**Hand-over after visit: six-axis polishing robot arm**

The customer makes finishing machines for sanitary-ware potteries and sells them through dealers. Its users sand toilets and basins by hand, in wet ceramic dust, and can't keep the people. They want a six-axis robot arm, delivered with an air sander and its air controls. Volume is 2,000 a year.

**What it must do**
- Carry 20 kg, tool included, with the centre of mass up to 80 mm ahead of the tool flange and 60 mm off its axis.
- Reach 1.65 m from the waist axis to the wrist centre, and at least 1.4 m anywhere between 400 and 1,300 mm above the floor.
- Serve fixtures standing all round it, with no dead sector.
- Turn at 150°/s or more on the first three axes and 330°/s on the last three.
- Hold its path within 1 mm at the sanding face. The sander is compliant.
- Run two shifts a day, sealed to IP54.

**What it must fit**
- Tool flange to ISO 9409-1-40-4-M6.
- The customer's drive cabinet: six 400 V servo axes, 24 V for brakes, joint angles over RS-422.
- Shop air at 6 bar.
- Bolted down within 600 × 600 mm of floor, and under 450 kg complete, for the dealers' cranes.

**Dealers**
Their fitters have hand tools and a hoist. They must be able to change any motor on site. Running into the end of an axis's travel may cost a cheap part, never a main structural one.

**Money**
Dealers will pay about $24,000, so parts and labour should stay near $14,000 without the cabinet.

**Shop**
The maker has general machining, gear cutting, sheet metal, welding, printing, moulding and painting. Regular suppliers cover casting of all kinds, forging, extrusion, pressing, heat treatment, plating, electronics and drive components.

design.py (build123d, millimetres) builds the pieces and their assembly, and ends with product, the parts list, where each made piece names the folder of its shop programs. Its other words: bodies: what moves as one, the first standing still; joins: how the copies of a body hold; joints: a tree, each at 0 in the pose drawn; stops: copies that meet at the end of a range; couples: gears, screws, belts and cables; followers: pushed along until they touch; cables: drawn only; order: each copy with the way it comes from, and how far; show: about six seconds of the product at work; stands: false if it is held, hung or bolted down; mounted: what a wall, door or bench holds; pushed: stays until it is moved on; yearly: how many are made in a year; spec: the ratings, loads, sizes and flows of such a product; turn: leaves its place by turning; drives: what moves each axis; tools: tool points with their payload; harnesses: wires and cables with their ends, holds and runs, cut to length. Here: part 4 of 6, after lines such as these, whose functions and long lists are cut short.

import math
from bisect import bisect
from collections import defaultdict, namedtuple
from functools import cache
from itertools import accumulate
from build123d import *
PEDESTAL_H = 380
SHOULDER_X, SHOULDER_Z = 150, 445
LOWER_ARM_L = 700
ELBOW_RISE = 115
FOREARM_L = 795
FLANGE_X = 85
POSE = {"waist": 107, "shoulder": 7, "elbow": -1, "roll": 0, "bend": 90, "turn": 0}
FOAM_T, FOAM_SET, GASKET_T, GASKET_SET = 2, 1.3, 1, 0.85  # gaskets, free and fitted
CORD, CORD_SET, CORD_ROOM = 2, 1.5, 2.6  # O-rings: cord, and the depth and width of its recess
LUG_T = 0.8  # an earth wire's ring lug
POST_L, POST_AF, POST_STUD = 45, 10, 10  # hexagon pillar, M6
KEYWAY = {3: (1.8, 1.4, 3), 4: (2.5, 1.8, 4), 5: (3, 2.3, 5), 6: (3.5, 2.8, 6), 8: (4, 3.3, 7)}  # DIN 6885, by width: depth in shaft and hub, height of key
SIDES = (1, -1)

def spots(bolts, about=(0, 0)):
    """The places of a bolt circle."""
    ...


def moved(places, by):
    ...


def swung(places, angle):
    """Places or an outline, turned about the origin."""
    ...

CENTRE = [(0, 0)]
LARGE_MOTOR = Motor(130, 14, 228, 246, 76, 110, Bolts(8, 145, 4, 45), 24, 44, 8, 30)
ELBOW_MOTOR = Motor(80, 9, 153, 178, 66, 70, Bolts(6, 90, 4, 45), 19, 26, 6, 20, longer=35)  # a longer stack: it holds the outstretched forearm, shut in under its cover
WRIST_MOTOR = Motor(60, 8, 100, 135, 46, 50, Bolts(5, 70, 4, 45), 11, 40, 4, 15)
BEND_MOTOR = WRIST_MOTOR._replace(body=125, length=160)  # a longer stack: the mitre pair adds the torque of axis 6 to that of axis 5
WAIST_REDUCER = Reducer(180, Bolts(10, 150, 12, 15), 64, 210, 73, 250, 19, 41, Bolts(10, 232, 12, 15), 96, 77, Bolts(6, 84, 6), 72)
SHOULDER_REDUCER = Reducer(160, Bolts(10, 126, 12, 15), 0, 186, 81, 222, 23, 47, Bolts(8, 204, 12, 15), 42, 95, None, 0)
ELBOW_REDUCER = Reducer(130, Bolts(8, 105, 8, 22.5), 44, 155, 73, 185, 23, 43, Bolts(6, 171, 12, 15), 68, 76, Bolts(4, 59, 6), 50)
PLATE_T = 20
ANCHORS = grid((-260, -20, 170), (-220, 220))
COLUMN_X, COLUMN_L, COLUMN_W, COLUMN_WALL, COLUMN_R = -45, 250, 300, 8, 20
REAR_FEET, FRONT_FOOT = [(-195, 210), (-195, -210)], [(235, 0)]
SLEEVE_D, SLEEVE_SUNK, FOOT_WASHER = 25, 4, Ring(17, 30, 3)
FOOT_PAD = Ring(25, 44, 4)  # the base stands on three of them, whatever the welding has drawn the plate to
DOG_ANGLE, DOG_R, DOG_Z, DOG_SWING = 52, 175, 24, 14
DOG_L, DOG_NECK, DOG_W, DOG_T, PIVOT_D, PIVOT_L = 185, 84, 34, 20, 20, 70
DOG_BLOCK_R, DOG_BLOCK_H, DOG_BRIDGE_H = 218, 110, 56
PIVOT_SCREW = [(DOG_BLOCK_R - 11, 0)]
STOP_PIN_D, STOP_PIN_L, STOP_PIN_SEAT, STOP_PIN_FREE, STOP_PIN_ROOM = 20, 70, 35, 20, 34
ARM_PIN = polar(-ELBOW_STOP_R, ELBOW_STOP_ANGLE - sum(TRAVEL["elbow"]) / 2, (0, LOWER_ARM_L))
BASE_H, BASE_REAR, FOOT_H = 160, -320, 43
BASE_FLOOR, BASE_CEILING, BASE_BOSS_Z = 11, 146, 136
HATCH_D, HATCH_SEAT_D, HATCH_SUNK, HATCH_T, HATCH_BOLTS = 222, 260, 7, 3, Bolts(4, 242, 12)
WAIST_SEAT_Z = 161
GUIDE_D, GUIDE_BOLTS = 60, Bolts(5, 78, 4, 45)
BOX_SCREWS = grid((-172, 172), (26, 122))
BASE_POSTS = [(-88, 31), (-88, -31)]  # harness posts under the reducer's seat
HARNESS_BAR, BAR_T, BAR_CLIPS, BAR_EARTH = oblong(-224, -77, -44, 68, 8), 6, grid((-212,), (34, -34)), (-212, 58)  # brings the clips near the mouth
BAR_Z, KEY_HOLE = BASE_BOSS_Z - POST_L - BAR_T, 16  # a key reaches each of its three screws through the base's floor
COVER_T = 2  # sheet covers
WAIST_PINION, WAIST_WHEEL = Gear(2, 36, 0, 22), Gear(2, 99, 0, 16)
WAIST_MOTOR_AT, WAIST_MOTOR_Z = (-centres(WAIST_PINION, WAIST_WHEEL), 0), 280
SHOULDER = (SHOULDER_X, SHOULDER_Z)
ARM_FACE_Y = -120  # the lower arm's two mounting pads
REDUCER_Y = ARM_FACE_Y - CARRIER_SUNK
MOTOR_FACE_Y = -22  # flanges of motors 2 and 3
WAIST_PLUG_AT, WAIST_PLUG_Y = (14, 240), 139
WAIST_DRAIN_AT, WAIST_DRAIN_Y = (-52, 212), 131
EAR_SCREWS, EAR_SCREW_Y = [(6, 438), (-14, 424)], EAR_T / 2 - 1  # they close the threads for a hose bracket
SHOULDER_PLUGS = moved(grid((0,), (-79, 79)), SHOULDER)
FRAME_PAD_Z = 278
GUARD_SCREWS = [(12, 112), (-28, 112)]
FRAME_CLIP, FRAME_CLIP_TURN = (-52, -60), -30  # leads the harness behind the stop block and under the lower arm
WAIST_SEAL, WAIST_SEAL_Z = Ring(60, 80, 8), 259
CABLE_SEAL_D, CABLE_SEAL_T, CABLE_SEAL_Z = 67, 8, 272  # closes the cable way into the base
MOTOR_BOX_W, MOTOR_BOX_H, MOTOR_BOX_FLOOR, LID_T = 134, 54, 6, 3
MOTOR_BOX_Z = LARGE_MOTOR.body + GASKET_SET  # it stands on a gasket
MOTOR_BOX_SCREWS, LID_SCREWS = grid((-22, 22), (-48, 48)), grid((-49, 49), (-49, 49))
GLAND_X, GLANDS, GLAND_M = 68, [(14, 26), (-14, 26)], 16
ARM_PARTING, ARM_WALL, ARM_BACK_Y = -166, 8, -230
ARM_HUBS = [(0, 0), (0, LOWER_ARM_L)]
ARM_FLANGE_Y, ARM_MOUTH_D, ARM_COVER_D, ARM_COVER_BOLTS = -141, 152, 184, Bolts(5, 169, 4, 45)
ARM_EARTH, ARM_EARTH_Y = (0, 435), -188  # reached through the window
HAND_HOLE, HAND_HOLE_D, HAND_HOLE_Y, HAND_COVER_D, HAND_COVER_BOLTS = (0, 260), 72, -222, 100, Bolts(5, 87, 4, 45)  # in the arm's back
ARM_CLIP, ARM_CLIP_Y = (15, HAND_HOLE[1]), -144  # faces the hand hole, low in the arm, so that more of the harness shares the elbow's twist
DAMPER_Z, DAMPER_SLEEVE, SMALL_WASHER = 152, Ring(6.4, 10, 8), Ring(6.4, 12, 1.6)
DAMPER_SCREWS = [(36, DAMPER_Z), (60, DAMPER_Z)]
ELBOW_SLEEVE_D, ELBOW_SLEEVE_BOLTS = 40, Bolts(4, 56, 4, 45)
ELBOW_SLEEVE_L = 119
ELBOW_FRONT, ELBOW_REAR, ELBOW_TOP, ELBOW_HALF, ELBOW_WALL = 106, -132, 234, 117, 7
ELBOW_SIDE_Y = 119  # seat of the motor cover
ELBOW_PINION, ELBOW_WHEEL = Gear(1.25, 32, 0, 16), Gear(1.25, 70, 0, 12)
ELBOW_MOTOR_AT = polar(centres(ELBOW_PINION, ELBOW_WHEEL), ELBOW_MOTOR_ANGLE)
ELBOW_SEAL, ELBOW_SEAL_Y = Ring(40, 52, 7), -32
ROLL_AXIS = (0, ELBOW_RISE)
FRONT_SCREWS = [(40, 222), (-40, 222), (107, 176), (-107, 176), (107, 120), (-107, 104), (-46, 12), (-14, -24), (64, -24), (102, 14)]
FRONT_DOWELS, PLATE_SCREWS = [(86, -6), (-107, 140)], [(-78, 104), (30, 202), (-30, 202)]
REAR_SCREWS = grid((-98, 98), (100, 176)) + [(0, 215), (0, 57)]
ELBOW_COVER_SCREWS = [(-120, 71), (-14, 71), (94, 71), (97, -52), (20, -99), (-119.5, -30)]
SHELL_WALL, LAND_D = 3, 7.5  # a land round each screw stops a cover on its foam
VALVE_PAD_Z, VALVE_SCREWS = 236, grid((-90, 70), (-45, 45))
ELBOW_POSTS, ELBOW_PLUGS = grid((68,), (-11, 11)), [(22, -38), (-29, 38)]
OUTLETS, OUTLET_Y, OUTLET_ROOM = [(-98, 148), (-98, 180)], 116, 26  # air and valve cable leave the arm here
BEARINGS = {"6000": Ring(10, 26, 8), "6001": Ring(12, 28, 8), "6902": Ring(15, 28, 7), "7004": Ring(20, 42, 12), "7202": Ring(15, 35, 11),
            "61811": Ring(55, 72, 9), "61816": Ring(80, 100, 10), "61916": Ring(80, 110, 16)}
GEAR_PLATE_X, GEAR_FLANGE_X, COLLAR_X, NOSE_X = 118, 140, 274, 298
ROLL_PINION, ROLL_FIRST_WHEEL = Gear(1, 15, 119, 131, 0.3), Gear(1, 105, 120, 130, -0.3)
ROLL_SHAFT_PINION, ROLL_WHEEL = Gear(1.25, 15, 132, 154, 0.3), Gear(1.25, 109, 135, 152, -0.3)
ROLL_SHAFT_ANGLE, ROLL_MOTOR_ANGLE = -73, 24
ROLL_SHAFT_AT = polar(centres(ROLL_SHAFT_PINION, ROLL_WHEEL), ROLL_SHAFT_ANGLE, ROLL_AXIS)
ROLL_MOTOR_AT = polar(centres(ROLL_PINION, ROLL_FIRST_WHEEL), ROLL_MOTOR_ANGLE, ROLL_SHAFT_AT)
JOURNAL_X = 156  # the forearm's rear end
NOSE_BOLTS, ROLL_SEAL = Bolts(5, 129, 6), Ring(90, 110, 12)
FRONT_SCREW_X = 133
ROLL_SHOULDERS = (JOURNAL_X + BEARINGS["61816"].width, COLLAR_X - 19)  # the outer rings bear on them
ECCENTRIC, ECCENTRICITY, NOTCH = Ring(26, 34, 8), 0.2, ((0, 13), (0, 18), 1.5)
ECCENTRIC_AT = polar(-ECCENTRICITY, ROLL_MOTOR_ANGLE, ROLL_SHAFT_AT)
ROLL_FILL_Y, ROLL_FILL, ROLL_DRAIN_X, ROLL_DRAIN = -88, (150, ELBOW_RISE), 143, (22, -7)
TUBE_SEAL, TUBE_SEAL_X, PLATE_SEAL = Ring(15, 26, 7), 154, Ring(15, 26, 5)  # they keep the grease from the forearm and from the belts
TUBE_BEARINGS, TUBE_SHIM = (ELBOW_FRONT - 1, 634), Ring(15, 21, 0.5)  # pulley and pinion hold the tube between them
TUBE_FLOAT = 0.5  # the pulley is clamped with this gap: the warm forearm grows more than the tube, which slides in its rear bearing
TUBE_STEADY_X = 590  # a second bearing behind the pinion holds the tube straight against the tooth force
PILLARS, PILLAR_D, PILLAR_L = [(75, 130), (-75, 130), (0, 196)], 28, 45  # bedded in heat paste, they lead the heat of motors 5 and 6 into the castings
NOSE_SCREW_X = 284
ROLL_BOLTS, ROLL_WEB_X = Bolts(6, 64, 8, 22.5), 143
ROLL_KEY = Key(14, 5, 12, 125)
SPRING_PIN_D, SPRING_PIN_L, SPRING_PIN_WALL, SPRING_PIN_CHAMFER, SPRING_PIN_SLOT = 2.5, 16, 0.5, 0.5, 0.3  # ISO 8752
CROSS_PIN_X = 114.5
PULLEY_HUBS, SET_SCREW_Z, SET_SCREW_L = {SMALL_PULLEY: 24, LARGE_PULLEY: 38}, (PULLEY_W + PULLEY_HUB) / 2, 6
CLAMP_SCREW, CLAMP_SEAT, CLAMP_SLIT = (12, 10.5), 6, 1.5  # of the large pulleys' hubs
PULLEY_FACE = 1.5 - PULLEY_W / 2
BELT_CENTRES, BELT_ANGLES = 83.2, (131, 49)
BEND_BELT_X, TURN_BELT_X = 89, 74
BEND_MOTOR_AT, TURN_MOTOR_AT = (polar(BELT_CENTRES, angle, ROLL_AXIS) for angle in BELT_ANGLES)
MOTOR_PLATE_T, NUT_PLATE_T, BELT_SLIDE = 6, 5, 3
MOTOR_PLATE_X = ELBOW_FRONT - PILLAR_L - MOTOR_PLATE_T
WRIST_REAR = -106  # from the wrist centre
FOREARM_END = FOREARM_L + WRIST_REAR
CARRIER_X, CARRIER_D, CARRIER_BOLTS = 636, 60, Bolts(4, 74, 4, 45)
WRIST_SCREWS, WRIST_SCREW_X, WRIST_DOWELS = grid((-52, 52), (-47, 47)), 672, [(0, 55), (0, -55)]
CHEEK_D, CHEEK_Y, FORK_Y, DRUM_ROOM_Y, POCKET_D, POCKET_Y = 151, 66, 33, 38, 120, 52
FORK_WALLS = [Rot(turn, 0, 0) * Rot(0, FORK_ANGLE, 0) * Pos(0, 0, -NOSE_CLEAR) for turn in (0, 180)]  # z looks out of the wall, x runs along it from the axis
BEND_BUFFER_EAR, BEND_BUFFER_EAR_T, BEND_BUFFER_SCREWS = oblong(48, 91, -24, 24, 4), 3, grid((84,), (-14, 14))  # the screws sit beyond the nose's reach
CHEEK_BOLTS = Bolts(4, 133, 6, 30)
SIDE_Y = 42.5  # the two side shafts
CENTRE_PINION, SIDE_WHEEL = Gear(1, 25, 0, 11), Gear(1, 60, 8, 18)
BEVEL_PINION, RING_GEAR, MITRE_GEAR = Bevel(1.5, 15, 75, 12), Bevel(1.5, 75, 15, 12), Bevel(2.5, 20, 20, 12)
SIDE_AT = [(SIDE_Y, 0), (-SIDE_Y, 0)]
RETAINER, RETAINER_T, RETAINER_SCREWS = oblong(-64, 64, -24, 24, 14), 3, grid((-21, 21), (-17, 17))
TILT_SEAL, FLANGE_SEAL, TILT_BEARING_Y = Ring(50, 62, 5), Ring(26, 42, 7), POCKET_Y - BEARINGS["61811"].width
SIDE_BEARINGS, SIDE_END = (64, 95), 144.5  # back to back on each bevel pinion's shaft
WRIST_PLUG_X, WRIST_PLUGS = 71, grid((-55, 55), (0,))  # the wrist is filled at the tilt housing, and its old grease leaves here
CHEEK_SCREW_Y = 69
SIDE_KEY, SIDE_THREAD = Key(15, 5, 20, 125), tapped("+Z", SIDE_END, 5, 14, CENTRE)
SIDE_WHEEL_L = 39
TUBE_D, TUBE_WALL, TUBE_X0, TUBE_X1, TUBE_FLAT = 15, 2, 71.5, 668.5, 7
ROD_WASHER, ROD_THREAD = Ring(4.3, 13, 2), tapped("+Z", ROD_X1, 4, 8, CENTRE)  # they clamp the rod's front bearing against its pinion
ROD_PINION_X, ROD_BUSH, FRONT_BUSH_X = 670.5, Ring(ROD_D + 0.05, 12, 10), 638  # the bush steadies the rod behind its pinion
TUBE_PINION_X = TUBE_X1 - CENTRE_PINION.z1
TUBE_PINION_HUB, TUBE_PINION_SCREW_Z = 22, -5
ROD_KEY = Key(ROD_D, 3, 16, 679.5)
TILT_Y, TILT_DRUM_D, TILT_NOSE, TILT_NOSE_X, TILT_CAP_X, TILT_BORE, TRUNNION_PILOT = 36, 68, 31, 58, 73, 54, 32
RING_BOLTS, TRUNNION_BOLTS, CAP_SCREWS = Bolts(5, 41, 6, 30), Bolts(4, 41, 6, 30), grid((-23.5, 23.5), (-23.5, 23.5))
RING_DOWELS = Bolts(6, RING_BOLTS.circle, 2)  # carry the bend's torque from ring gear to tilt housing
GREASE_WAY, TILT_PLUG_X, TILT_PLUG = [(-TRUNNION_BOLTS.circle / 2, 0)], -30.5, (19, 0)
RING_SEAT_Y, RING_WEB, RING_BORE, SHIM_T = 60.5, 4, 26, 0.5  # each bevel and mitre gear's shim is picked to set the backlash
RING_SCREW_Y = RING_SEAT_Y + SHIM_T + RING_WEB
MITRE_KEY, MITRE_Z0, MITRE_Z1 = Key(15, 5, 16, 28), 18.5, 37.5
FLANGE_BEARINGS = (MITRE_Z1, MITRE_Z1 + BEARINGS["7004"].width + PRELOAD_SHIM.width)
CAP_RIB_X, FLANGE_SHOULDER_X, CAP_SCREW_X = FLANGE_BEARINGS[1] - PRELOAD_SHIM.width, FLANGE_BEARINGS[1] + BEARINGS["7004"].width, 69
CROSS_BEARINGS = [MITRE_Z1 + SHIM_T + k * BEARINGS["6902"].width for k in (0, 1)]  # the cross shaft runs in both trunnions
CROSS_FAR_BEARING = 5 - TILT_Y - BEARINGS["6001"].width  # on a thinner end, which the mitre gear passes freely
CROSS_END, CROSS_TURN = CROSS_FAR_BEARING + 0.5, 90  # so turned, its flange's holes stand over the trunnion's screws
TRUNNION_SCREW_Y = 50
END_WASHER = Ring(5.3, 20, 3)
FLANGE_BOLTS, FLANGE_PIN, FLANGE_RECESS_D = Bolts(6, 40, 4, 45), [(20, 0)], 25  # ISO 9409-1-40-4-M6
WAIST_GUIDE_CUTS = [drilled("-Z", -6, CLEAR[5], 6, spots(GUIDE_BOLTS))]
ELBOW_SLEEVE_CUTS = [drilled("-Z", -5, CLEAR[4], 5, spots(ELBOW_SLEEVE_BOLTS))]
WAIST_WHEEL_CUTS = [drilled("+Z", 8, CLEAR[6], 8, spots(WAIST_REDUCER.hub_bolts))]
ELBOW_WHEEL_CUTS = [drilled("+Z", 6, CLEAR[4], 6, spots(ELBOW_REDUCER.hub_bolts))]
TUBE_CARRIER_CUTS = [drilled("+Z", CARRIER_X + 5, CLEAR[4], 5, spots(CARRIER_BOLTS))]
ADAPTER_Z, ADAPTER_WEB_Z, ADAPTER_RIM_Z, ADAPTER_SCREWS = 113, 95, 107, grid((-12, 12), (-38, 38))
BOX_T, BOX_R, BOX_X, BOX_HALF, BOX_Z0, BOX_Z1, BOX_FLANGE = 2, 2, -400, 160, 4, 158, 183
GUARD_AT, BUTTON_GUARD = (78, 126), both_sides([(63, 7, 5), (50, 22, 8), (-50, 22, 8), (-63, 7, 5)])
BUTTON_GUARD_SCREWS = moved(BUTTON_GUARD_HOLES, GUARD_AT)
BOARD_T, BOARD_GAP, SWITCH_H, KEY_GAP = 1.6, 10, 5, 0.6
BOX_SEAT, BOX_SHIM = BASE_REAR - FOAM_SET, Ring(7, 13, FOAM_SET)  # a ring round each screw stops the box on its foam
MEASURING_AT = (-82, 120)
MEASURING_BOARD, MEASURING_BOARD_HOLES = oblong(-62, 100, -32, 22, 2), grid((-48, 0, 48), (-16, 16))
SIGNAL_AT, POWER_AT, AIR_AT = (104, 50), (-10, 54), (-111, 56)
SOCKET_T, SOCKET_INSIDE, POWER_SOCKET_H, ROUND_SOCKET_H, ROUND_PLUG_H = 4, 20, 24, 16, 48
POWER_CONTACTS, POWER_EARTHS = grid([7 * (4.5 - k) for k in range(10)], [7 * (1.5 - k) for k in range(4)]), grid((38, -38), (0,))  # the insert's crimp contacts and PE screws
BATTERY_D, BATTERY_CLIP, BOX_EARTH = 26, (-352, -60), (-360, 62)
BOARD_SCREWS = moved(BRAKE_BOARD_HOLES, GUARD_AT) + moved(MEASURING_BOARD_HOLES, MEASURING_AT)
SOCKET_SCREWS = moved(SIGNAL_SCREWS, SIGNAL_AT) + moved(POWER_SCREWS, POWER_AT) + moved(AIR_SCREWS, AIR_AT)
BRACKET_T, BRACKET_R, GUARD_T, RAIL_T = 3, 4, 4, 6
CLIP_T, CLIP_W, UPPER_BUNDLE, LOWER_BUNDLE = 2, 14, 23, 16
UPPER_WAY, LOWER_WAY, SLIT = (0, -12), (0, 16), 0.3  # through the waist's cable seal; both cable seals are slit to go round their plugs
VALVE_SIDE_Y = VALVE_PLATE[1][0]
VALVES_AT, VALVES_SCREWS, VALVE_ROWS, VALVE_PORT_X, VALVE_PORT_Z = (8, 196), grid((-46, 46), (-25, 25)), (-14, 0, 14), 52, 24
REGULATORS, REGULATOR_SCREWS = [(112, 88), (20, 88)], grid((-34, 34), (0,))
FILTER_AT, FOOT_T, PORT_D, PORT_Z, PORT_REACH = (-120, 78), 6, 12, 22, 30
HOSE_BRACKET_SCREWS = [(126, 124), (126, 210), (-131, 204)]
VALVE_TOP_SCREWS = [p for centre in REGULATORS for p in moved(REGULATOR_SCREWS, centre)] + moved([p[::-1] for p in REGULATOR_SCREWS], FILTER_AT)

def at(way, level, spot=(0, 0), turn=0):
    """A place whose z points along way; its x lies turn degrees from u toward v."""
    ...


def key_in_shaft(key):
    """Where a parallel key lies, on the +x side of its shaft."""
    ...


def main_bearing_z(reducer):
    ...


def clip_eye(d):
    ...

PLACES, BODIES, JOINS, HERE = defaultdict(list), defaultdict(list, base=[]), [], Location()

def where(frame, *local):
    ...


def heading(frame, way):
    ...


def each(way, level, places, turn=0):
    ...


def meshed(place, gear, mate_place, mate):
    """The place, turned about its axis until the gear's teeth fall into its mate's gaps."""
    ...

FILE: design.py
class Stage:
    """One stage of the assembly. Places and ways are given in its frame."""

    def __init__(self, name, frame, body):
        self.name, self.frame, self.body, self.steps = name, frame, body, []

    def place(self, piece, places=HERE, body=None, into=None, join="press"):
        names = []
        for local in places if isinstance(places, list) else [places]:
            PLACES[piece].append(self.frame * local)
            names.append(f"{piece}-{len(PLACES[piece])}")
        BODIES[body or self.body] += names
        JOINS.extend([name, into, join] for name in names if into)
        return names

    def step(self, names, way="+Z", travel=60):
        """way: where the copies come from, or a list of moves from their place outward."""
        move = {"path": [heading(self.frame, leg) for leg in way]} if isinstance(way, list) else {"from": heading(self.frame, way), "travel": travel}
        self.steps.append({"put": names, **(move if any("put" in step for step in self.steps) else {})})
        return names[0]

    def put(self, piece, places=HERE, way="+Z", travel=60, **words):
        return self.step(self.place(piece, places, **words), way, travel)

    def take(self, stage, way="+Z", travel=100):
        self.steps.append({"group": stage.name, "steps": stage.steps})
        self.step(["@" + stage.name], way, travel)

    def screws(self, size, way, level, places, kind="Screw", travel=60, **words):
        self.put(f"{kind} {size}", each(way, level, places), way, travel, **words)

    def bearing(self, size, place, way, shaft, housing, travel=60, floats=False):
        """shaft, housing: the copy and the body that each ring is fast to. The outer ring goes into its H7 seat with retaining compound.
        floats: the shaft may slide in the inner ring."""
        rings = (("inner", None if floats else shaft[0], shaft[1], "press"), ("outer", *housing, "glue"))
        self.step([self.place(f"Bearing {size} {ring} ring", place, body, into, join)[0] for ring, into, body, join in rings], way, travel)

    def key(self, key, shaft, way="+X"):
        self.put(f"Key {key.width}x{key.length}", key_in_shaft(key), way, 20, into=shaft)

    def motor(self, kind, place, rotor_place, rotor_body, way="+Z"):
        fixed = [self.place(f"{kind} motor {part}", place)[0] for part in ("case", "stator", "brake", "resolver")]
        self.step(fixed + self.place(f"{kind} motor rotor", rotor_place, rotor_body), way, 160)

    def reducer(self, kind, reducer, place, carrier_body, input_body, way="+Z"):
        self.step(self.place(f"{kind} reducer case", place) + self.place(f"{kind} reducer bearing", [place * Pos(0, 0, z) for z in main_bearing_z(reducer)])
                  + self.place(f"{kind} reducer carrier", place, carrier_body) + self.place(f"{kind} reducer input", place, input_body), way, 120)
        self.put(f"{kind} reducer seal", place * Pos(0, 0, 6), "-" + way[1], into=f"{kind} reducer case-1")  # the reducer comes with it fitted


# ---------------------------------------------------------------- the links' frames
BASE = Pos(0, 0, PEDESTAL_H) * Rot(0, 0, 90)
FRAME = BASE * Rot(0, 0, POSE["waist"])
LOWER = FRAME * Pos(SHOULDER_X, 0, SHOULDER_Z) * Rot(0, POSE["shoulder"], 0)
UPPER = LOWER * Pos(0, 0, LOWER_ARM_L) * Rot(0, POSE["elbow"], 0)
FORE = UPPER * Pos(0, 0, ELBOW_RISE)
WRIST = FORE * Pos(FOREARM_L, 0, 0)
TILT = WRIST * Rot(0, POSE["bend"], 0)
DOG = BASE * Rot(0, 0, DOG_ANGLE) * at("+X", DOG_R, (0, DOG_Z), 90 + DOG_SWING)  # it leans on one cheek

# ---------------------------------------------------------------- motors and shafts; z runs along each
MOTORS = [FRAME * at("+Z", WAIST_MOTOR_Z, WAIST_MOTOR_AT, 90), FRAME * at("+Y", MOTOR_FACE_Y, SHOULDER, 180), UPPER * at("+Y", MOTOR_FACE_Y, ELBOW_MOTOR_AT),
          UPPER * at("-X", ELBOW_FRONT, ROLL_MOTOR_AT, 90), UPPER * at("-X", MOTOR_PLATE_X, BEND_MOTOR_AT, -90), UPPER * at("-X", MOTOR_PLATE_X, TURN_MOTOR_AT, -90)]
WAIST_GEAR, SHOULDER_GEAR, ELBOW_GEAR = FRAME * at("+Z", WAIST_SEAT_Z), FRAME * at("+Y", REDUCER_Y, SHOULDER), UPPER * at("+Y", REDUCER_Y)
WAIST_ROTOR = meshed(MOTORS[0], WAIST_PINION, WAIST_GEAR, WAIST_WHEEL)
ELBOW_ROTOR = meshed(MOTORS[2], ELBOW_PINION, ELBOW_GEAR, ELBOW_WHEEL)
ROLL = FORE * at("+X", 0)
ROLL_LAYSHAFT = meshed(UPPER * at("+X", 0, ROLL_SHAFT_AT), ROLL_SHAFT_PINION, ROLL, ROLL_WHEEL)
ROLL_ROTOR = meshed(UPPER * at("+X", 0, ROLL_MOTOR_AT), ROLL_PINION, ROLL_LAYSHAFT, ROLL_FIRST_WHEEL)
FLANGE, CROSS = TILT * at("+X", 0), TILT * at("-Y", 0, turn=CROSS_TURN)
BEND_RING, TURN_RING = TILT * at("+Y", SIDE_Y), CROSS * Pos(0, 0, SIDE_Y)
BEND_SHAFT, TURN_SHAFT = (meshed(WRIST * at("-X", 0, spot), BEVEL_PINION, ring, RING_GEAR) for spot, ring in zip(SIDE_AT, (BEND_RING, TURN_RING)))
BEND_WHEEL, TURN_WHEEL = BEND_SHAFT * at("-Z", SIDE_WHEEL_L - WRIST_REAR), TURN_SHAFT * at("+Z", -WRIST_REAR)
TUBE, ROD = (meshed(ROLL, CENTRE_PINION, wheel, SIDE_WHEEL) for wheel in (BEND_WHEEL, TURN_WHEEL))

# ---------------------------------------------------------------- harness clips
BASE_CLIPS = [BASE * at("-Z", BAR_Z, spot, -90 * side) for spot, side in zip(BAR_CLIPS, SIDES)]
GUARD_CLIP = FRAME * at("+Z", FRAME_PAD_Z + GUARD_T + POST_L, GUARD_SCREWS[0], 180)
DRUM_CLIP = FRAME * at("+Z", FRAME_PAD_Z + POST_L, FRAME_CLIP, FRAME_CLIP_TURN)
LOWER_ARM_CLIP = LOWER * at("-Y", ARM_CLIP_Y, ARM_CLIP, 180)


def hollow_reducer(kind, reducer, frame, case_body, carrier_body, screw, web):
    """With the spur wheel on its input."""
    name = kind.lower()
    stage = Stage(f"{name} reducer", frame, case_body)
    stage.reducer(kind, reducer, HERE, carrier_body, f"{name} wheel")
    PLACES[f"{kind} reducer carrier"][0] *= Rot(0, 0, -POSE[name])
    stage.body = f"{name} wheel"
    stage.put(f"{kind} wheel", Pos(0, 0, reducer.hub_z))
    stage.screws(screw, "+Z", reducer.hub_z + web, spots(reducer.hub_bolts))
    return stage


def motor_with_pinion(name, kind, motor, case_place, rotor_place, body):
    stage = Stage(f"{name} motor", rotor_place, body)
    stage.motor(kind, rotor_place.inverse() * case_place, HERE, f"{name} rotor")
    stage.put(f"{name.title()} pinion", Pos(0, 0, -motor.reach), "-Z", body=f"{name} rotor", into=f"{kind} motor rotor-1")
    return stage


def fit_pulley(stage, piece, place, way, body, screw, **words):
    stage.put(piece, place, way, body=body, **words)
    frame, stage.frame = stage.frame, stage.frame * place
    stage.screws(*screw, travel=30, body=body)
    stage.frame = frame


def turning_frame():
    stage = Stage("turning frame", FRAME, "frame")
    frame = stage.put("Frame")
    stage.put("Waist seal", at("-Z", WAIST_SEAL_Z + WAIST_SEAL.width), "-Z", 120, into=frame)
    stage.take(hollow_reducer("Waist", WAIST_REDUCER, WAIST_GEAR, "frame", "base", "M6x16", WAIST_WHEEL_CUTS[0].depth), "-Z")
    stage.screws("M10x40", "-Z", WAIST_SEAT_Z + WAIST_REDUCER.flange_z0, spots(WAIST_REDUCER.case_bolts))
    stage.put("Large grease plug", at("+Y", WAIST_PLUG_Y, WAIST_PLUG_AT), "+Y")
    stage.put("Grease plug", at("+Y", WAIST_DRAIN_Y, WAIST_DRAIN_AT), "+Y")
    stage.screws("M5x10", "+Y", EAR_SCREW_Y, EAR_SCREWS, "Button screw")
    return stage

def lower_arm():
    stage = Stage("lower arm", LOWER, "lower arm")
    pin = stage.put("Stop pin", at("+Y", ARM_FACE_Y - STOP_PIN_FREE - STOP_PIN_SEAT, ARM_PIN), "+Y", 80, into=stage.put("Lower arm"), join="glue")
    stage.put("Buffer", at("+Y", ARM_FACE_Y, ARM_PIN), "+Y", into=pin)
    stage.put("Damper", [at("+Y", ARM_FACE_Y, (0, DAMPER_Z), turn) for turn in (0, 180)], "+Y")
    places, top = [(side * x, z) for x, z in DAMPER_SCREWS for side in SIDES], ARM_FACE_Y + DAMPER_SLEEVE.width
    stage.put("Damper sleeve", each("+Y", ARM_FACE_Y, places), "+Y")
    stage.screws("M6", "+Y", top, places, "Washer")
    stage.screws("M6x20", "+Y", top + SMALL_WASHER.width, places)
    return stage


def side_shaft(name, frame):
    stage = Stage(name, frame, name)
    seats = (stage.put("Bevel pinion"), name), ("Wrist body-1", "forearm")
    stage.bearing("7202", Pos(0, 0, SIDE_BEARINGS[0]), "+Z", *seats, 90)
    stage.put("Inner spacer", travel=80)
    stage.put("Outer spacer", travel=80, body="forearm")
    stage.bearing("7202", Pos(0, 0, SIDE_BEARINGS[1]), "+Z", *seats)
    stage.key(SIDE_KEY, seats[0][0])
    return stage


def fit_shaft_end(stage, way, level):
    """The shaft ends short, so that the washer clamps all that sits on it."""
    stage.put("Shaft end washer", at(way, level), way)
    stage.put("Screw M5x16", at(way, level) * Pos(0, 0, END_WASHER.width), way)


def fit_tilt_bearing(stage, trunnion):
    """Pressed on by its inner ring, on the bench; its outer ring later slides into the wrist body."""
    stage.bearing("61811", Pos(0, 0, TILT_BEARING_Y), "-Z", (trunnion, "tilt"), ("Wrist body-1", "forearm"))


def cross_shaft():
    stage = Stage("cross shaft", CROSS, "cross shaft")
    fit_tilt_bearing(stage, stage.put("Turn trunnion", Rot(0, 0, -CROSS_TURN), body="tilt"))
    for z in CROSS_BEARINGS[::-1]:
        stage.bearing("6902", Pos(0, 0, z), "-Z", ("Cross shaft-1", "cross shaft"), ("Turn trunnion-1", "tilt"))
    shaft = stage.put("Cross shaft", travel=100)
    stage.put("Mitre shim", Pos(0, 0, MITRE_Z1), "-Z", 90)
    stage.key(MITRE_KEY, shaft, [(3.5, 0, 0), (0, 0, -30)])
    return stage


def flange_shaft():
    stage = Stage("flange shaft", FLANGE, "flange")
    seats = ("Tool flange-1", "flange"), (stage.put("Flange cap", body="tilt"), "tilt")
    stage.bearing("7004", Pos(0, 0, FLANGE_BEARINGS[1]), "+Z", *seats)
    stage.put("Flange seal", at("-Z", TILT_CAP_X), body="tilt", into="Flange cap-1")
    flange = stage.put("Tool flange", travel=70)
    stage.put("Preload shim", Pos(0, 0, CAP_RIB_X), "-Z")
    stage.bearing("7004", Pos(0, 0, FLANGE_BEARINGS[0]), "-Z", *seats)
    stage.key(MITRE_KEY, flange)
    stage.put("Mitre gear", HERE, "-Z", into=flange)
    fit_shaft_end(stage, "-Z", MITRE_Z0)
    return stage


def drive_rod():
    stage, ring_end = Stage("drive rod", ROD, "drive rod"), FOREARM_END + BEARINGS["6000"].width
    shaft = stage.put("Drive rod")
    stage.key(ROD_KEY, shaft)
    stage.put("Rod pinion", Pos(0, 0, ROD_PINION_X), into=shaft)
    stage.put("Bearing retainer", ROD.inverse() * WRIST * at("-X", WRIST_REAR), body="forearm")
    stage.bearing("6000", Pos(0, 0, FOREARM_END), "+Z", (shaft, "drive rod"), ("Wrist body-1", "forearm"))
    stage.put("Rod end washer", Pos(0, 0, ring_end))
    stage.screws("M4x10", "+Z", ring_end + ROD_WASHER.width, CENTRE)
    return stage


def wrist():
    trunnion = Stage("bend trunnion", TILT * at("+Y", 0), "tilt")
    trunnion.put("Dowel 6x35", each("-Z", RING_SCREW_Y, spots(RING_DOWELS)), into=trunnion.put("Bend trunnion"))
    trunnion.put("Tilt shim", Pos(0, 0, POCKET_Y), "-Z")
    fit_tilt_bearing(trunnion, "Bend trunnion-1")

    stage = Stage("wrist", WRIST, "forearm")
    body = stage.put("Wrist body")
    for way, side in (("+Y", 1), ("-Y", -1)):
        stage.put("Tilt seal", at(way, side * (TILT_BEARING_Y - TILT_SEAL.width)), way, into=body)
    for stage.frame in [WRIST * wall for wall in FORK_WALLS]:
        stage.put("Bend buffer")
        stage.screws("M5x10", "+Z", BEND_BUFFER_EAR_T, BEND_BUFFER_SCREWS, "Button screw")
    stage.frame = WRIST
    stage.take(side_shaft("bend shaft", BEND_SHAFT), "-X")
    stage.take(side_shaft("turn shaft", TURN_SHAFT), "-X")
    stage.put("Dowel 6x16", each("+X", WRIST_REAR - 8.5, WRIST_DOWELS), "-X", into=body)
    stage.put("Grease plug", each("+X", WRIST_PLUG_X, WRIST_PLUGS), "+X")
    stage.put("Tilt housing", WRIST.inverse() * TILT, "+X", 130, body="tilt")
    stage.frame, stage.body = TILT, "tilt"
    stage.put("Mitre gear", TILT.inverse() * CROSS, [(0, 23.5, 0), (120, 0, 0)], body="cross shaft", into="Cross shaft-1")
    stage.take(cross_shaft(), "-Y", 120)
    stage.screws("M4x20", "-Y", -TRUNNION_SCREW_Y, spots(TRUNNION_BOLTS))
    stage.frame, stage.body = CROSS, "cross shaft"
    stage.put("Cross spacer", HERE, "-Z", 110)
    stage.bearing("6001", Pos(0, 0, CROSS_FAR_BEARING), "-Z", ("Cross shaft-1", "cross shaft"), ("Bend trunnion-1", "tilt"))
    fit_shaft_end(stage, "-Z", CROSS_FAR_BEARING)
    stage.put("Gear shim", Pos(0, 0, RING_SEAT_Y))
    stage.put("Ring gear", Pos(0, 0, SIDE_Y))
    stage.screws("M5x10", "+Z", RING_SCREW_Y, spots(RING_BOLTS))
    stage.frame, stage.body = TILT, "tilt"
    stage.take(trunnion, "+Y")
    stage.put("Gear shim", at("+Y", RING_SEAT_Y), "+Y")
    stage.put("Ring gear", at("+Y", SIDE_Y), "+Y")
    stage.screws("M5x40", "+Y", RING_SCREW_Y, spots(RING_BOLTS))
    stage.put("Cap shim", at("+X", TILT_NOSE_X), "+X")
    stage.take(flange_shaft(), "+X")
    stage.screws("M4x20", "+X", CAP_SCREW_X, CAP_SCREWS)
    stage.put("Grease plug", at("-X", TILT_PLUG_X, TILT_PLUG), "-X")
    stage.frame, stage.body = WRIST, "forearm"
    for way, side in (("+Y", 1), ("-Y", -1)):
        stage.put("Cheek cover", at(way, 0), way)
        stage.screws("M4x10", way, side * CHEEK_SCREW_Y, spots(CHEEK_BOLTS))
    stage.take(drive_rod(), "-X")
    stage.screws("M4x10", "-X", WRIST_REAR - RETAINER_T, RETAINER_SCREWS)
    for stage.body, stage.frame, wheel in (("turn shaft", TURN_SHAFT, TURN_WHEEL), ("bend shaft", BEND_SHAFT, BEND_WHEEL)):
        stage.put("Side wheel", stage.frame.inverse() * wheel)
        fit_shaft_end(stage, "+Z", SIDE_WHEEL_L - WRIST_REAR)
    return stage


def eccentric(name, x):
    stage = Stage(f"{name} eccentric", UPPER * at("+X", x, ECCENTRIC_AT, ROLL_MOTOR_ANGLE), "upper arm")
    bush = stage.put("Eccentric bush", into=f"Gear {name}-1", join="glue")
    stage.bearing("6001", Pos(ECCENTRICITY, 0, 0), "+Z", ("Roll pinion shaft-1", "roll shaft"), (bush, "upper arm"))
    return stage


def gear_plate():
    stage = Stage("gear plate", UPPER, "upper arm")
    piece = stage.put("Gear plate")
    stage.take(eccentric("plate", GEAR_PLATE_X - ECCENTRIC.width), "+X")
    stage.put("Plate seal", at("+X", GEAR_PLATE_X - PLATE_SEAL.width, ROLL_AXIS), "+X", into=piece)
    stage.bearing("6902", at("+X", TUBE_BEARINGS[0], ROLL_AXIS), "-X", ("Drive tube-1", "drive tube"), (piece, "upper arm"), floats=True)
    stage.put("Dowel 6x28", each("+X", ELBOW_FRONT - 8, FRONT_DOWELS), "+X", into=piece)
    return stage


def wrist_motors():
    stage = Stage("wrist motors", UPPER, "upper arm")
    stage.put("Motor plate", at("+X", MOTOR_PLATE_X))
    key_top = WRIST_MOTOR.shaft / 2 - KEYWAY[WRIST_MOTOR.key][0] + WRIST_MOTOR.key
    for name, kind, centre, belt_x, hub_way in (("bend", "Bend", BEND_MOTOR_AT, BEND_BELT_X, "-X"), ("turn", "Wrist", TURN_MOTOR_AT, TURN_BELT_X, "+X")):
        stage.motor(kind, at("-X", MOTOR_PLATE_X, centre, -90), at("-X", MOTOR_PLATE_X, centre, 90), f"{name} rotor", "-X")
        stage.put("Nut plate", at("+X", MOTOR_PLATE_X + MOTOR_PLATE_T, centre), "+X")
        stage.screws("M5x20", "-X", MOTOR_PLATE_X - WRIST_MOTOR.flange, spots(WRIST_MOTOR.bolts, centre), travel=150)
        fit_pulley(stage, "Motor pulley", at(hub_way, belt_x, centre, 90), "+X", f"{name} rotor", ("M4x6", "+X", key_top + SET_SCREW_L, [(0, SET_SCREW_Z)], "Set screw"))
    for x, angle in zip((BEND_BELT_X, TURN_BELT_X), BELT_ANGLES):  # each goes on and off with its motor, which is then slid outward to tighten it
        stage.steps.append({"put": stage.place("Belt", at("+X", x, ROLL_AXIS, angle)), "in_place": "threaded"})
    return stage


def forearm_unit():
    nose = Stage("nose ring", ROLL, "upper arm")
    nose.put("Roll seal", at("-Z", NOSE_X), into=nose.put("Nose ring"))
    wheel = Stage("roll wheel", ROLL, "forearm")
    wheel.put("Tube seal", at("-Z", TUBE_SEAL_X + TUBE_SEAL.width), into=wheel.put("Roll wheel"))
    carrier = Stage("tube bearing", ROLL, "forearm")
    seats = ("Drive tube-1", "drive tube"), (carrier.put("Tube bearing carrier"), "forearm")
    carrier.bearing("6902", Pos(0, 0, TUBE_BEARINGS[1]), "+Z", *seats)
    carrier.bearing("6902", Pos(0, 0, TUBE_STEADY_X), "-Z", *seats)
    layshaft = Stage("roll shaft", ROLL_LAYSHAFT, "roll shaft")
    layshaft.key(ROLL_KEY, layshaft.put("Roll pinion shaft"))
    layshaft.put("Roll first wheel", HERE, "-Z", into="Roll pinion shaft-1")
    tube = Stage("drive tube", TUBE, "drive tube")
    tube.put("Tube pinion", Pos(0, 0, TUBE_PINION_X), into=tube.put("Drive tube"))
    tube.screws("M4x6", "+X", TUBE_FLAT + SET_SCREW_L, [(0, TUBE_PINION_X + TUBE_PINION_SCREW_Z)], "Set screw", 20)
    tube.put("Rod bush", Pos(0, 0, FRONT_BUSH_X), into="Drive tube-1")
    motor = Stage("roll motor", ROLL_ROTOR, "upper arm")
    motor.motor("Roll", ROLL_ROTOR.inverse() * MOTORS[3], at("-Z", ELBOW_FRONT), "roll rotor")
    motor.put("Roll motor pinion", body="roll rotor", into="Roll motor rotor-1", join="glue")
    motor.put("Spring pin", at("+X", SPRING_PIN_L / 2, (0, CROSS_PIN_X), 90), "+X", body="roll rotor", into="Roll motor pinion-1")

    stage = Stage("forearm unit", ROLL, "forearm")
    forearm, housing = (stage.put("Forearm", ROLL.inverse() * FORE), "forearm"), ("Gear housing-1", "upper arm")
    stage.put("Wear sleeve", HERE, "-Z", 160, into=forearm[0])
    stage.take(nose, "-Z", 160)
    stage.bearing("61916", Pos(0, 0, ROLL_SHOULDERS[1]), "-Z", forearm, housing, 130)
    stage.put("Bearing spacer", HERE, "-Z", 110)
    stage.put("Gear housing", ROLL.inverse() * UPPER, "-Z", 130, body="upper arm")
    for spot in spots(NOSE_BOLTS):
        stage.put("Screw M5x20", at("+Z", NOSE_SCREW_X, spot), [(0, 0, 45), (*spot, 0)], body="upper arm")
    stage.bearing("61816", Pos(0, 0, JOURNAL_X), "-Z", forearm, housing)
    stage.take(eccentric("housing", JOURNAL_X), "-Z")
    stage.take(wheel, "-Z")
    stage.screws("M6x25", "-Z", ROLL_WEB_X, spots(ROLL_BOLTS))
    stage.take(layshaft, "-Z")
    stage.take(carrier)
    stage.screws("M4x12", "+Z", TUBE_CARRIER_CUTS[0].level, spots(CARRIER_BOLTS), travel=70)
    stage.frame, stage.body = UPPER, "upper arm"
    stage.take(gear_plate(), "-X")
    stage.screws("M5x20", "-X", ELBOW_FRONT, PLATE_SCREWS)
    stage.put("Grease plug", at("-Y", ROLL_FILL_Y, ROLL_FILL), "-Y")
    stage.put("Grease plug", at("+X", ROLL_DRAIN_X, ROLL_DRAIN), "+X")
    stage.take(tube, "+X", 620)
    stage.take(wrist(), "+X", 650)
    for y, z in WRIST_SCREWS:
        stage.put("Screw M6x30", at("-X", WRIST_SCREW_X, (y, z + ELBOW_RISE)), [(-36, 0, 0), (0, y, z)], body="forearm")
    stage.put("Tube shim", at("-X", TUBE_BEARINGS[0] - TUBE_FLOAT, ROLL_AXIS), "-X", body="drive tube")
    clamp_screw, rod_pulley = ("M5x16", "+Y", CLAMP_SEAT, [CLAMP_SCREW]), Stage("rod pulley", ROD * at("-Z", TURN_BELT_X), "drive rod")
    fit_pulley(stage, "Tube pulley", UPPER.inverse() * TUBE * at("+Z", BEND_BELT_X), "-X", "drive tube", clamp_screw, into="Drive tube-1", join="clamp")
    fit_pulley(rod_pulley, "Rod pulley", HERE, "+Z", "drive rod", clamp_screw, into="Drive rod-1", join="clamp")
    rod_pulley.bearing("6902", Pos(0, 0, PULLEY_FACE), "-Z", seats[0], ("Rod pulley-1", "drive rod"), floats=True)
    stage.take(rod_pulley, "-X", 60)
    stage.take(motor, "-X")
    stage.screws("M5x16", "-X", ELBOW_FRONT - WRIST_MOTOR.flange, spots(WRIST_MOTOR.bolts, ROLL_MOTOR_AT), travel=150)
    stage.screws(f"M6x{2 * POST_STUD}", "-X", ELBOW_FRONT - POST_STUD, PILLARS, "Set screw")
    stage.put("Motor pillar", each("-X", ELBOW_FRONT, PILLARS), "-X")
    return stage


def upper_arm():
    stage = Stage("upper arm", UPPER, "upper arm")
    stage.put("Elbow seal", at("-Y", ELBOW_SEAL_Y + ELBOW_SEAL.width), "-Y", 110, into=stage.put("Elbow housing"))
    stage.take(hollow_reducer("Elbow", ELBOW_REDUCER, ELBOW_GEAR, "upper arm", "lower arm", "M4x12", ELBOW_WHEEL_CUTS[0].depth), "-Y")
    stage.screws("M6x35", "-Y", REDUCER_Y + ELBOW_REDUCER.flange_z0, spots(ELBOW_REDUCER.case_bolts))
    stage.take(motor_with_pinion("elbow", "Elbow", ELBOW_MOTOR, MOTORS[2], ELBOW_ROTOR, "upper arm"), "+Y", 180)
    stage.screws("M6x20", "+Y", MOTOR_FACE_Y + ELBOW_MOTOR.flange, spots(ELBOW_MOTOR.bolts, ELBOW_MOTOR_AT), travel=180)
    stage.put(f"Pillar M6x{POST_L}", each("+Y", MOTOR_FACE_Y, ELBOW_POSTS), "+Y", 160)
    stage.put("Harness bracket", HERE, "+Y", 120)
    stage.screws("M6x12", "+Y", MOTOR_FACE_Y + POST_L + GUARD_T, ELBOW_POSTS, travel=120)
    stage.put("Grease plug", each("+Y", MOTOR_FACE_Y, ELBOW_PLUGS), "+Y", 160)
    for piece, spot in zip(("Power gland", "Signal gland"), OUTLETS):
        stage.put(piece, at("+Y", OUTLET_Y, spot), "+Y")
    stage.take(forearm_unit(), "+X", 200)
    stage.screws("M6x40", "+X", FRONT_SCREW_X, FRONT_SCREWS)
    stage.take(wrist_motors(), [(-165, 0, 0), (0, 0, -3), (-120, 0, 0)])
    stage.screws("M6x20", "-X", MOTOR_PLATE_X, PILLARS, travel=220)
    return stage


def connector_box():
    stage, inside = Stage("connector box", BASE, "base"), BOX_X + BOX_T
    stage.put("Standoff", each("+X", BOX_X, BOARD_SCREWS + BUTTON_GUARD_SCREWS), "-X", into=stage.put("Connector box"))
    for piece, spot in (("Signal socket", SIGNAL_AT), ("Power socket", POWER_AT), ("Air socket", AIR_AT)):
        stage.put(piece, at("-X", BOX_X, spot), "-X")
    stage.screws("M4x12", "-X", BOX_X - SOCKET_T, SOCKET_SCREWS, "Button screw")
    stage.screws("M4", "+X", inside, SOCKET_SCREWS, "Lock nut", 90)
    stage.put("Measuring board", at("+X", inside + BOARD_GAP, MEASURING_AT), "+X", 90)
    stage.put("Brake release board", at("+X", inside + BOARD_GAP, GUARD_AT), "+X", 90)
    stage.screws("M3x8", "+X", inside + BOARD_GAP + BOARD_T, BOARD_SCREWS, travel=90)
    stage.screws("M3x5", "-X", BOX_X, moved(MEASURING_BOARD_HOLES, MEASURING_AT), "Button screw")
    stage.put("Keypad", at("-X", BOX_X, GUARD_AT), "-X")
    stage.put("Button guard", at("-X", BOX_X - GASKET_SET, GUARD_AT), "-X")
    stage.screws("M3x10", "-X", BOX_X - GASKET_SET - SOCKET_T, BUTTON_GUARD_SCREWS)
    battery = Stage("battery", BASE * at("+Z", BOX_Z0 + BOX_T, BATTERY_CLIP, 180), "base")
    battery.put("Battery", Pos(clip_eye(BATTERY_D)) * at("+Y", 0), "+Y", into=battery.put("Battery clip"), join="clamp")
    stage.take(battery, "+X")
    stage.screws("M5x12", "-Z", BOX_Z0, [BATTERY_CLIP, BOX_EARTH], "Button screw")
    stage.put("Earth nut", at("+Z", BOX_Z0 + BOX_T + LUG_T, BOX_EARTH))
    stage.screws("M5", "+Z", BOX_Z0 + BOX_T + CLIP_T, [BATTERY_CLIP], "Lock nut")
    return stage


def valve_plate():
    stage, top = Stage("valve plate", UPPER, "upper arm"), VALVE_PAD_Z + BRACKET_T
    stage.put("Valve plate")
    stage.put("Regulator", each("+Z", top, REGULATORS))
    stage.put("Air filter", at("+Z", top, FILTER_AT, 90))
    stage.screws("M4x16", "-Z", VALVE_PAD_Z, VALVE_TOP_SCREWS, "Button screw")
    stage.screws("M4", "+Z", top + FOOT_T, VALVE_TOP_SCREWS, "Lock nut")
    stage.put("Blanking plug", at("+X", REGULATORS[0][0] + PORT_REACH, (REGULATORS[0][1], top + PORT_Z)), "+X", into="Regulator-1")
    stage.put("Valve terminal", at("+Y", VALVE_SIDE_Y, VALVES_AT), "+Y")
    stage.screws("M4x16", "+Y", VALVE_SIDE_Y + FOOT_T, moved(VALVES_SCREWS, VALVES_AT), "Button screw")
    stage.put("Hose bracket", at("-Y", VALVE_SIDE_Y + RAIL_T), "+Y")
    stage.screws("M4x16", "+Y", VALVE_SIDE_Y + RAIL_T, HOSE_BRACKET_SCREWS, "Button screw")
    stage.screws("M4", "-Y", VALVE_SIDE_Y - BRACKET_T, moved(VALVES_SCREWS, VALVES_AT) + HOSE_BRACKET_SCREWS, "Lock nut")
    return stage

def arm():
    stage = Stage("arm", BASE, "base")
    stage.put("Base")
    dog = Stage("stop dog", DOG, "stop dog")
    dog.put("Dog collar", at("-X", DOG_NECK, (0, DOG_T / 2)), "+X", 130, into=dog.put("Stop dog"))
    stage.take(dog, travel=150)
    stage.frame = DOG
    stage.put("Dog pivot", Pos(0, 0, DOG_BLOCK_R - DOG_R - PIVOT_L), travel=90)  # a set screw holds it, so that a bent dog can be renewed
    stage.frame = BASE
    stage.screws(f"M6x{2 * POST_STUD}", "+Z", DOG_Z + PIVOT_D / 2 + 2 * POST_STUD, swung(PIVOT_SCREW, DOG_ANGLE), "Set screw")
    stage.take(turning_frame())
    stage.screws("M10x40", "-Z", BASE_BOSS_Z, spots(WAIST_REDUCER.carrier_bolts), travel=190)
    stage.put("Waist O-ring", at("+Z", BASE_BOSS_Z + CORD_SET / 2), "-Z", 160)
    stage.put("Waist cable guide", at("+Z", BASE_BOSS_Z), "-Z", 290)
    stage.screws("M5x16", "-Z", BASE_BOSS_Z + WAIST_GUIDE_CUTS[0].level, spots(GUIDE_BOLTS), travel=160)
    stage.put(f"Pillar M6x{POST_L}", each("-Z", BASE_BOSS_Z, BASE_POSTS), "-Z", 160)
    stage.put("Harness bar", Pos(0, 0, BAR_Z), "-X", 260)
    stage.screws("M6x16", "-Z", BAR_Z, BASE_POSTS, travel=110)

    stage.frame, stage.body = FRAME, "frame"
    stage.take(motor_with_pinion("waist", "Large", LARGE_MOTOR, MOTORS[0], WAIST_ROTOR, "frame"))
    stage.screws("M8x25", "+Z", WAIST_MOTOR_Z + LARGE_MOTOR.flange, spots(LARGE_MOTOR.bolts, WAIST_MOTOR_AT), travel=280)
    stage.put("Cable guard")
    stage.screws("M6x12", "+Z", FRAME_PAD_Z + GUARD_T, GUARD_SCREWS[1:])
    stage.put(f"Pillar M6x{POST_L}", [FRAME.inverse() * clip * Pos(0, 0, -POST_L) for clip in (GUARD_CLIP, DRUM_CLIP)])
    stage.reducer("Shoulder", SHOULDER_REDUCER, at("+Y", REDUCER_Y, SHOULDER), "lower arm", "shoulder rotor", "-Y")
    PLACES["Shoulder reducer carrier"][0] *= Rot(0, 0, POSE["shoulder"])
    stage.screws("M8x40", "-Y", REDUCER_Y + SHOULDER_REDUCER.flange_z0, spots(SHOULDER_REDUCER.case_bolts, SHOULDER))
    stage.motor("Large", FRAME.inverse() * MOTORS[1], at("+Y", MOTOR_FACE_Y, SHOULDER), "shoulder rotor", "+Y")
    stage.screws("M8x25", "+Y", MOTOR_FACE_Y + LARGE_MOTOR.flange, spots(LARGE_MOTOR.bolts, SHOULDER), travel=280)
    stage.put("Grease plug", each("+Y", MOTOR_FACE_Y, SHOULDER_PLUGS), "+Y", 120)
    for stage.frame in MOTORS[:2]:
        stage.put("Motor gasket", Pos(0, 0, LARGE_MOTOR.body))
        stage.put("Motor box", Pos(0, 0, MOTOR_BOX_Z))
        stage.screws("M5x16", "+Z", MOTOR_BOX_Z + MOTOR_BOX_FLOOR - 1, MOTOR_BOX_SCREWS, travel=70)
        for piece, spot in zip(("Power gland", "Signal gland"), moved(GLANDS, (0, MOTOR_BOX_Z))):
            stage.put(piece, at("+X", GLAND_X, spot), "+X", 20)

    stage.frame, stage.body = LOWER, "lower arm"
    stage.take(lower_arm(), "-Y")
    stage.screws("M10x35", "-Y", ARM_FLANGE_Y, spots(SHOULDER_REDUCER.carrier_bolts), travel=130)
    stage.put("Earth screw", at("+Y", ARM_EARTH_Y + LUG_T, ARM_EARTH), "+Y", 80)
    stage.take(upper_arm(), "+Y")
    stage.screws("M8x35", "-Y", ARM_FLANGE_Y, spots(ELBOW_REDUCER.carrier_bolts, ARM_HUBS[1]), travel=130)
    stage.put("Elbow O-ring", at("+Y", ARM_FLANGE_Y + CORD_SET / 2, ARM_HUBS[1]), "-Y", 110)
    stage.put("Elbow cable sleeve", at("+Y", ARM_FLANGE_Y, ARM_HUBS[1]), "-Y", 220)
    stage.screws("M4x12", "-Y", ARM_FLANGE_Y + ELBOW_SLEEVE_CUTS[0].level, spots(ELBOW_SLEEVE_BOLTS, ARM_HUBS[1]), travel=110)

    # the harnesses are threaded once the hub cover is on; then all is closed
    cover = Stage("hub cover", LOWER * at("-Y", ARM_BACK_Y), "lower arm")
    cover.put("Hub cover")
    cover.put("Grommet")
    stage.take(cover, "-Y")
    for stage.frame, stage.body, clip in ((GUARD_CLIP, "frame", "Small clip"), (DRUM_CLIP, "frame", "Large clip"), (LOWER_ARM_CLIP, "lower arm", "Large clip")):
        stage.put(clip, travel=90)
        stage.screws("M6x12", "+Z", CLIP_T, CENTRE, travel=90)
    stage.frame = LOWER
    stage.put("Arm cover", at("-Y", ARM_BACK_Y, ARM_HUBS[1]), "-Y")
    stage.screws("M5x10", "-Y", ARM_BACK_Y - COVER_T, [p for hub in ARM_HUBS for p in spots(ARM_COVER_BOLTS, hub)], "Button screw")
    stage.put("Hand hole cover", at("-Y", HAND_HOLE_Y, HAND_HOLE), "-Y")
    stage.screws("M5x10", "-Y", HAND_HOLE_Y - COVER_T, spots(HAND_COVER_BOLTS, HAND_HOLE), "Button screw")
    plugs = stage.place("Elbow potting", at("-Y", ARM_FLANGE_Y + ELBOW_SLEEVE_L, ARM_HUBS[1]), "upper arm")
    stage.frame, stage.body = FRAME, "frame"
    for piece, spot in (("Upper potting", UPPER_WAY), ("Lower potting", LOWER_WAY)):
        plugs += stage.place(piece, at("+Z", CABLE_SEAL_Z, spot), into="Waist cable seal-1")
    stage.put("Waist cable seal", Pos(0, 0, CABLE_SEAL_Z), [(0, 0, 25), (-25, 0, 0)], into="Frame-1")
    stage.frame, stage.body = LOWER, "lower arm"
    stage.put("Elbow cable seal", at("-Y", ARM_FLANGE_Y + ELBOW_SLEEVE_L, ARM_HUBS[1]), "+Y", 25, into="Elbow cable sleeve-1")
    stage.steps.append({"put": plugs, "in_place": "poured"})  # they are cast on the harness board, and come in with the seals
    stage.frame, stage.body = BASE, "base"
    for place, spot, clip in zip(BASE_CLIPS, BAR_CLIPS, ("Small clip", "Large clip")):
        stage.put(clip, BASE.inverse() * place, "-X", 140)
        stage.screws("M6x8", "-Z", BAR_Z - CLIP_T, [spot], travel=110)
    stage.put("Earth screw", at("-Z", BAR_Z - LUG_T, BAR_EARTH), "-Z", 110)
    stage.put("Hole plug", each("-Z", 0, [*BAR_CLIPS, BAR_EARTH]), "-Z", into="Base-1")
    stage.put("Box gasket", at("+X", BASE_REAR - FOAM_T), "-X", into="Base-1", join="glue")  # the foam gaskets are self-adhesive
    stage.put("Box shim", each("-X", BASE_REAR, BOX_SCREWS), "-X")
    stage.take(connector_box(), "-X")
    stage.screws("M6x12", "-X", BOX_SEAT - BOX_T, BOX_SCREWS, travel=100)
    stage.put("Hatch gasket", at("-Z", HATCH_SUNK), "-Z")
    stage.put("Bottom plate", at("-Z", HATCH_SUNK - GASKET_SET), "-Z")
    stage.screws("M4x10", "-Z", HATCH_SUNK - GASKET_SET - HATCH_T, spots(HATCH_BOLTS), "Button screw")
    stage.body = "frame"
    for motor in MOTORS[:2]:
        stage.frame = motor * Pos(0, 0, MOTOR_BOX_Z + MOTOR_BOX_H)
        stage.put("Lid gasket")
        stage.put("Motor box lid", Pos(0, 0, GASKET_SET))
        stage.screws("M4x12", "+Z", GASKET_SET + LID_T, LID_SCREWS, "Button screw")
    stage.frame, stage.body = UPPER, "upper arm"
    stage.put("Elbow gasket", at("-Y", ELBOW_SIDE_Y + FOAM_T), "+Y", into="Elbow housing-1", join="glue")
    stage.put("Elbow cover", Pos(0, FOAM_SET, 0), "+Y")
    stage.screws("M4x10", "+Y", ELBOW_SIDE_Y + FOAM_SET + SHELL_WALL, ELBOW_COVER_SCREWS, "Button screw", 80)
    stage.put("Rear gasket", at("+X", ELBOW_REAR - FOAM_T), "-X", into="Elbow housing-1", join="glue")
    stage.put("Rear cover", Pos(-FOAM_SET, 0, 0), "-X")
    stage.screws("M4x10", "-X", ELBOW_REAR - FOAM_SET - SHELL_WALL, REAR_SCREWS, "Button screw")
    return stage


def installed():
    stage = Stage("robot", BASE, "base")
    floor = stage.put("Floor plate", Pos(0, 0, -PEDESTAL_H))
    column = stage.put("Column", Pos(COLUMN_X, 0, PLATE_T - PEDESTAL_H), into=floor, join="weld")
    gusset = stage.put("Gusset", at("-Y", PLATE_T / 2, (0, PLATE_T - PEDESTAL_H)), "+X", into=column, join="weld")
    top = stage.put("Top plate", Pos(0, 0, -PLATE_T - FOOT_PAD.width), into=column, join="weld")
    JOINS.extend([gusset, piece, "weld"] for piece in (floor, top))
    stage.put("Floor anchor", each("+Z", PLATE_T - PEDESTAL_H, ANCHORS))
    stage.put("Guide sleeve", each("+Z", -SLEEVE_SUNK - FOOT_PAD.width, REAR_FEET))
    stage.screws("M24", "+Z", -FOOT_PAD.width, REAR_FEET + FRONT_FOOT, "Washer")
    stage.take(arm())
    for spot in REAR_FEET + FRONT_FOOT:
        stage.put("Washer M16", at("+Z", FOOT_H, spot), [(0, 0, 20), (*spot, 0)])
        stage.put("Screw M16x70", at("+Z", FOOT_H + FOOT_WASHER.width, spot), [(0, 0, 80), (*spot, 0)])
    for piece, spot, height in (("Signal plug", SIGNAL_AT, ROUND_SOCKET_H), ("Power plug", POWER_AT, POWER_SOCKET_H), ("Air plug", AIR_AT, ROUND_SOCKET_H)):
        stage.put(piece, at("-X", BOX_X - height, spot), "-X", into=piece.replace("plug", "socket-1"))
    stage.frame, stage.body = UPPER, "upper arm"
    stage.take(valve_plate(), [(0, 12, 0), (0, 0, 170)])
    stage.screws("M6x12", "+Z", VALVE_PAD_Z + BRACKET_T, VALVE_SCREWS)
    stage.frame, stage.body = FLANGE, "flange"
    adapter = Stage("tool adapter", FLANGE, "flange")
    adapter.put("Dowel 6x16", each("+Z", FLANGE_X - 8, FLANGE_PIN), "-Z", into=adapter.put("Tool adapter"))
    stage.take(adapter, travel=60)
    stage.screws("M6x20", "+Z", ADAPTER_WEB_Z, spots(FLANGE_BOLTS))
    stage.step(stage.place("Sander") + stage.place("Sanding pad", body="pad"))
    for x, y in ADAPTER_SCREWS:
        stage.put("Screw M5x12", at("-Z", ADAPTER_RIM_Z, (x, y)), [(0, 0, -18), (0, y, 0), (0, 0, 220)])
    return stage


ORDER = installed().steps

# ================================================================ wiring and air
# The drives, the two stop contactors, the supplies and their fuses stand in the cabinet; a stop, or the cell's gate, cuts motor power and RELEASE.
# Cabinet and fence are left out, and the three floor leads end open
# Rails   motor power, 3 x 400 V for each axis, 7, 7, 3.3, 1.5, 2.2 and 1.5 A (peaks three times that): power cable, power socket
#         PE: power socket, and a wire of its own to each motor, to the connector box, to the base and to the lower arm
#         RELEASE, 24 V 2.1 A, lifts all brakes; +24V, 2.1 A, feeds the buttons; both fused at 3 A: power cable, brake release board J1
#         +24V, 0.5 A, fused on the board, and RS-422: signal cable, measuring board J1; BAT, 3.6 V: battery, J4
#         two valves and the stroke sensor, 24 V 0.05 A each: power cable, upper harness
#         thermistors, 2.5 V 1 mA, of motor 1, of motor 2, and of motors 3 to 6 in series; the cabinet stops the drives if one is hot: power cable
#         air, 6 bar: air plug, upper harness, filter, regulators, valves, coiled hose
# Lower harness  motors 1 and 2, their brakes (brake release board J2) and resolvers (measuring board J2)
# Upper harness  motors 3 to 6, their brakes (brake release board J3) and resolvers (measuring board J3, J5), valves and air
# Each motor cable's screen is joined to its PE core at both ends; the resolver cables' screens end on the connector box, through the measuring board
# The clips go round the laid harnesses, and are tightened with each axis at mid-travel, so that these twist alike each way
SERIAL_NETS = ["+24V", "GND", "TX+", "TX-", "RX+", "RX-"]
BRAKE_FEED_NETS = ["+24V", None, "RELEASE", "0V"]
BRAKE_OHMS = (48, 48, 72, 96, 96, 96)
MOTOR_AMPS, THIN_CORE = (7, 7, 3.3, 1.5, 2.2, 1.5), 0.34
EARTH_WIRE = "2.5 mm2 flex green-yellow 600 V"
POWER_POLES = {"Brake feed": slice(0, 4), "Lower harness": slice(4, 16), "Upper harness": slice(16, 36), "outputs": slice(36, 40)}
MOTOR_CASES = [("Large motor case-1", LARGE_MOTOR), ("Large motor case-2", LARGE_MOTOR), ("Elbow motor case-1", ELBOW_MOTOR),
               ("Roll motor case-1", WRIST_MOTOR), ("Bend motor case-1", BEND_MOTOR), ("Wrist motor case-1", WRIST_MOTOR)]
PTC_CORES = {1: {7: "PTC1A", 8: "PTC1B"}, 2: {7: "PTC2A", 8: "PTC2B"}, 3: {7: "PTC3A"}, 6: {8: "PTC6B"}}  # by axis and pin of the motor's plug
CORE_COLOURS = ["red", "black", "yellow", "blue", "green", "white", "grey"]
# Under the waist each harness lies in a free loop on its own side; the cables are made for 360 degrees of twist a metre each way
LOWER_LOOP = [(-130, 30, 60), (-60, 110, 45), (30, 125, 40), (95, 70, 40), (60, 22, 50), (0, 14, 75), (-12, 0, 125), (-13, -4, 180)]
UPPER_LOOP = [(-120, -40, 55), (-30, -105, 40), (65, -85, 40), (70, -20, 55), (20, 0, 100), (11, 3, 160)]


def resolver_nets(axis):
    return ["EXC", "GND", f"SIN{axis}", "REF", f"COS{axis}", "REF", "SCREEN"]


def brake_nets(axis):
    return [f"BRAKE{axis}", "0V"]


def end(on, by, frame, spot, out, row=None, **more):
    return {"on": on, "by": by, "at": where(frame, *spot), "out": heading(frame, out), **({"row": heading(frame, row)} if row else {}), **more}


def behind(socket, by, centre, y=0, z=0, **more):
    """An end on the inner side of one of the connector box's sockets."""
    return end(f"{socket} socket-1", by, BASE, (BOX_X + SOCKET_INSIDE, centre[0] + y, centre[1] + z), "+X", "+Y", **more)


def contacts(name):
    places = POWER_CONTACTS[POWER_POLES[name]]
    pins = {str(pin): where(BASE, BOX_X + SOCKET_INSIDE, *spot) for pin, spot in enumerate(moved(places, POWER_AT), 1)}
    return behind("Power", "ferrule", POWER_AT, (places[0][0] + places[-1][0]) / 2, pins=pins)


def held(by, frame, spot, along):
    return {**({"by": by} if by else {}), "at": where(frame, *spot), "along": heading(frame, along)}


def led(frame, *places):
    return [where(frame, *place) for place in places]


def sleeved(*run):
    return {"via": list(run), "cover": "sleeve"}


def earth(on, frame, spot, out, up):
    """The seat of each lug is left bare of paint."""
    return end(on, "ring M5", frame, spot, out, up)
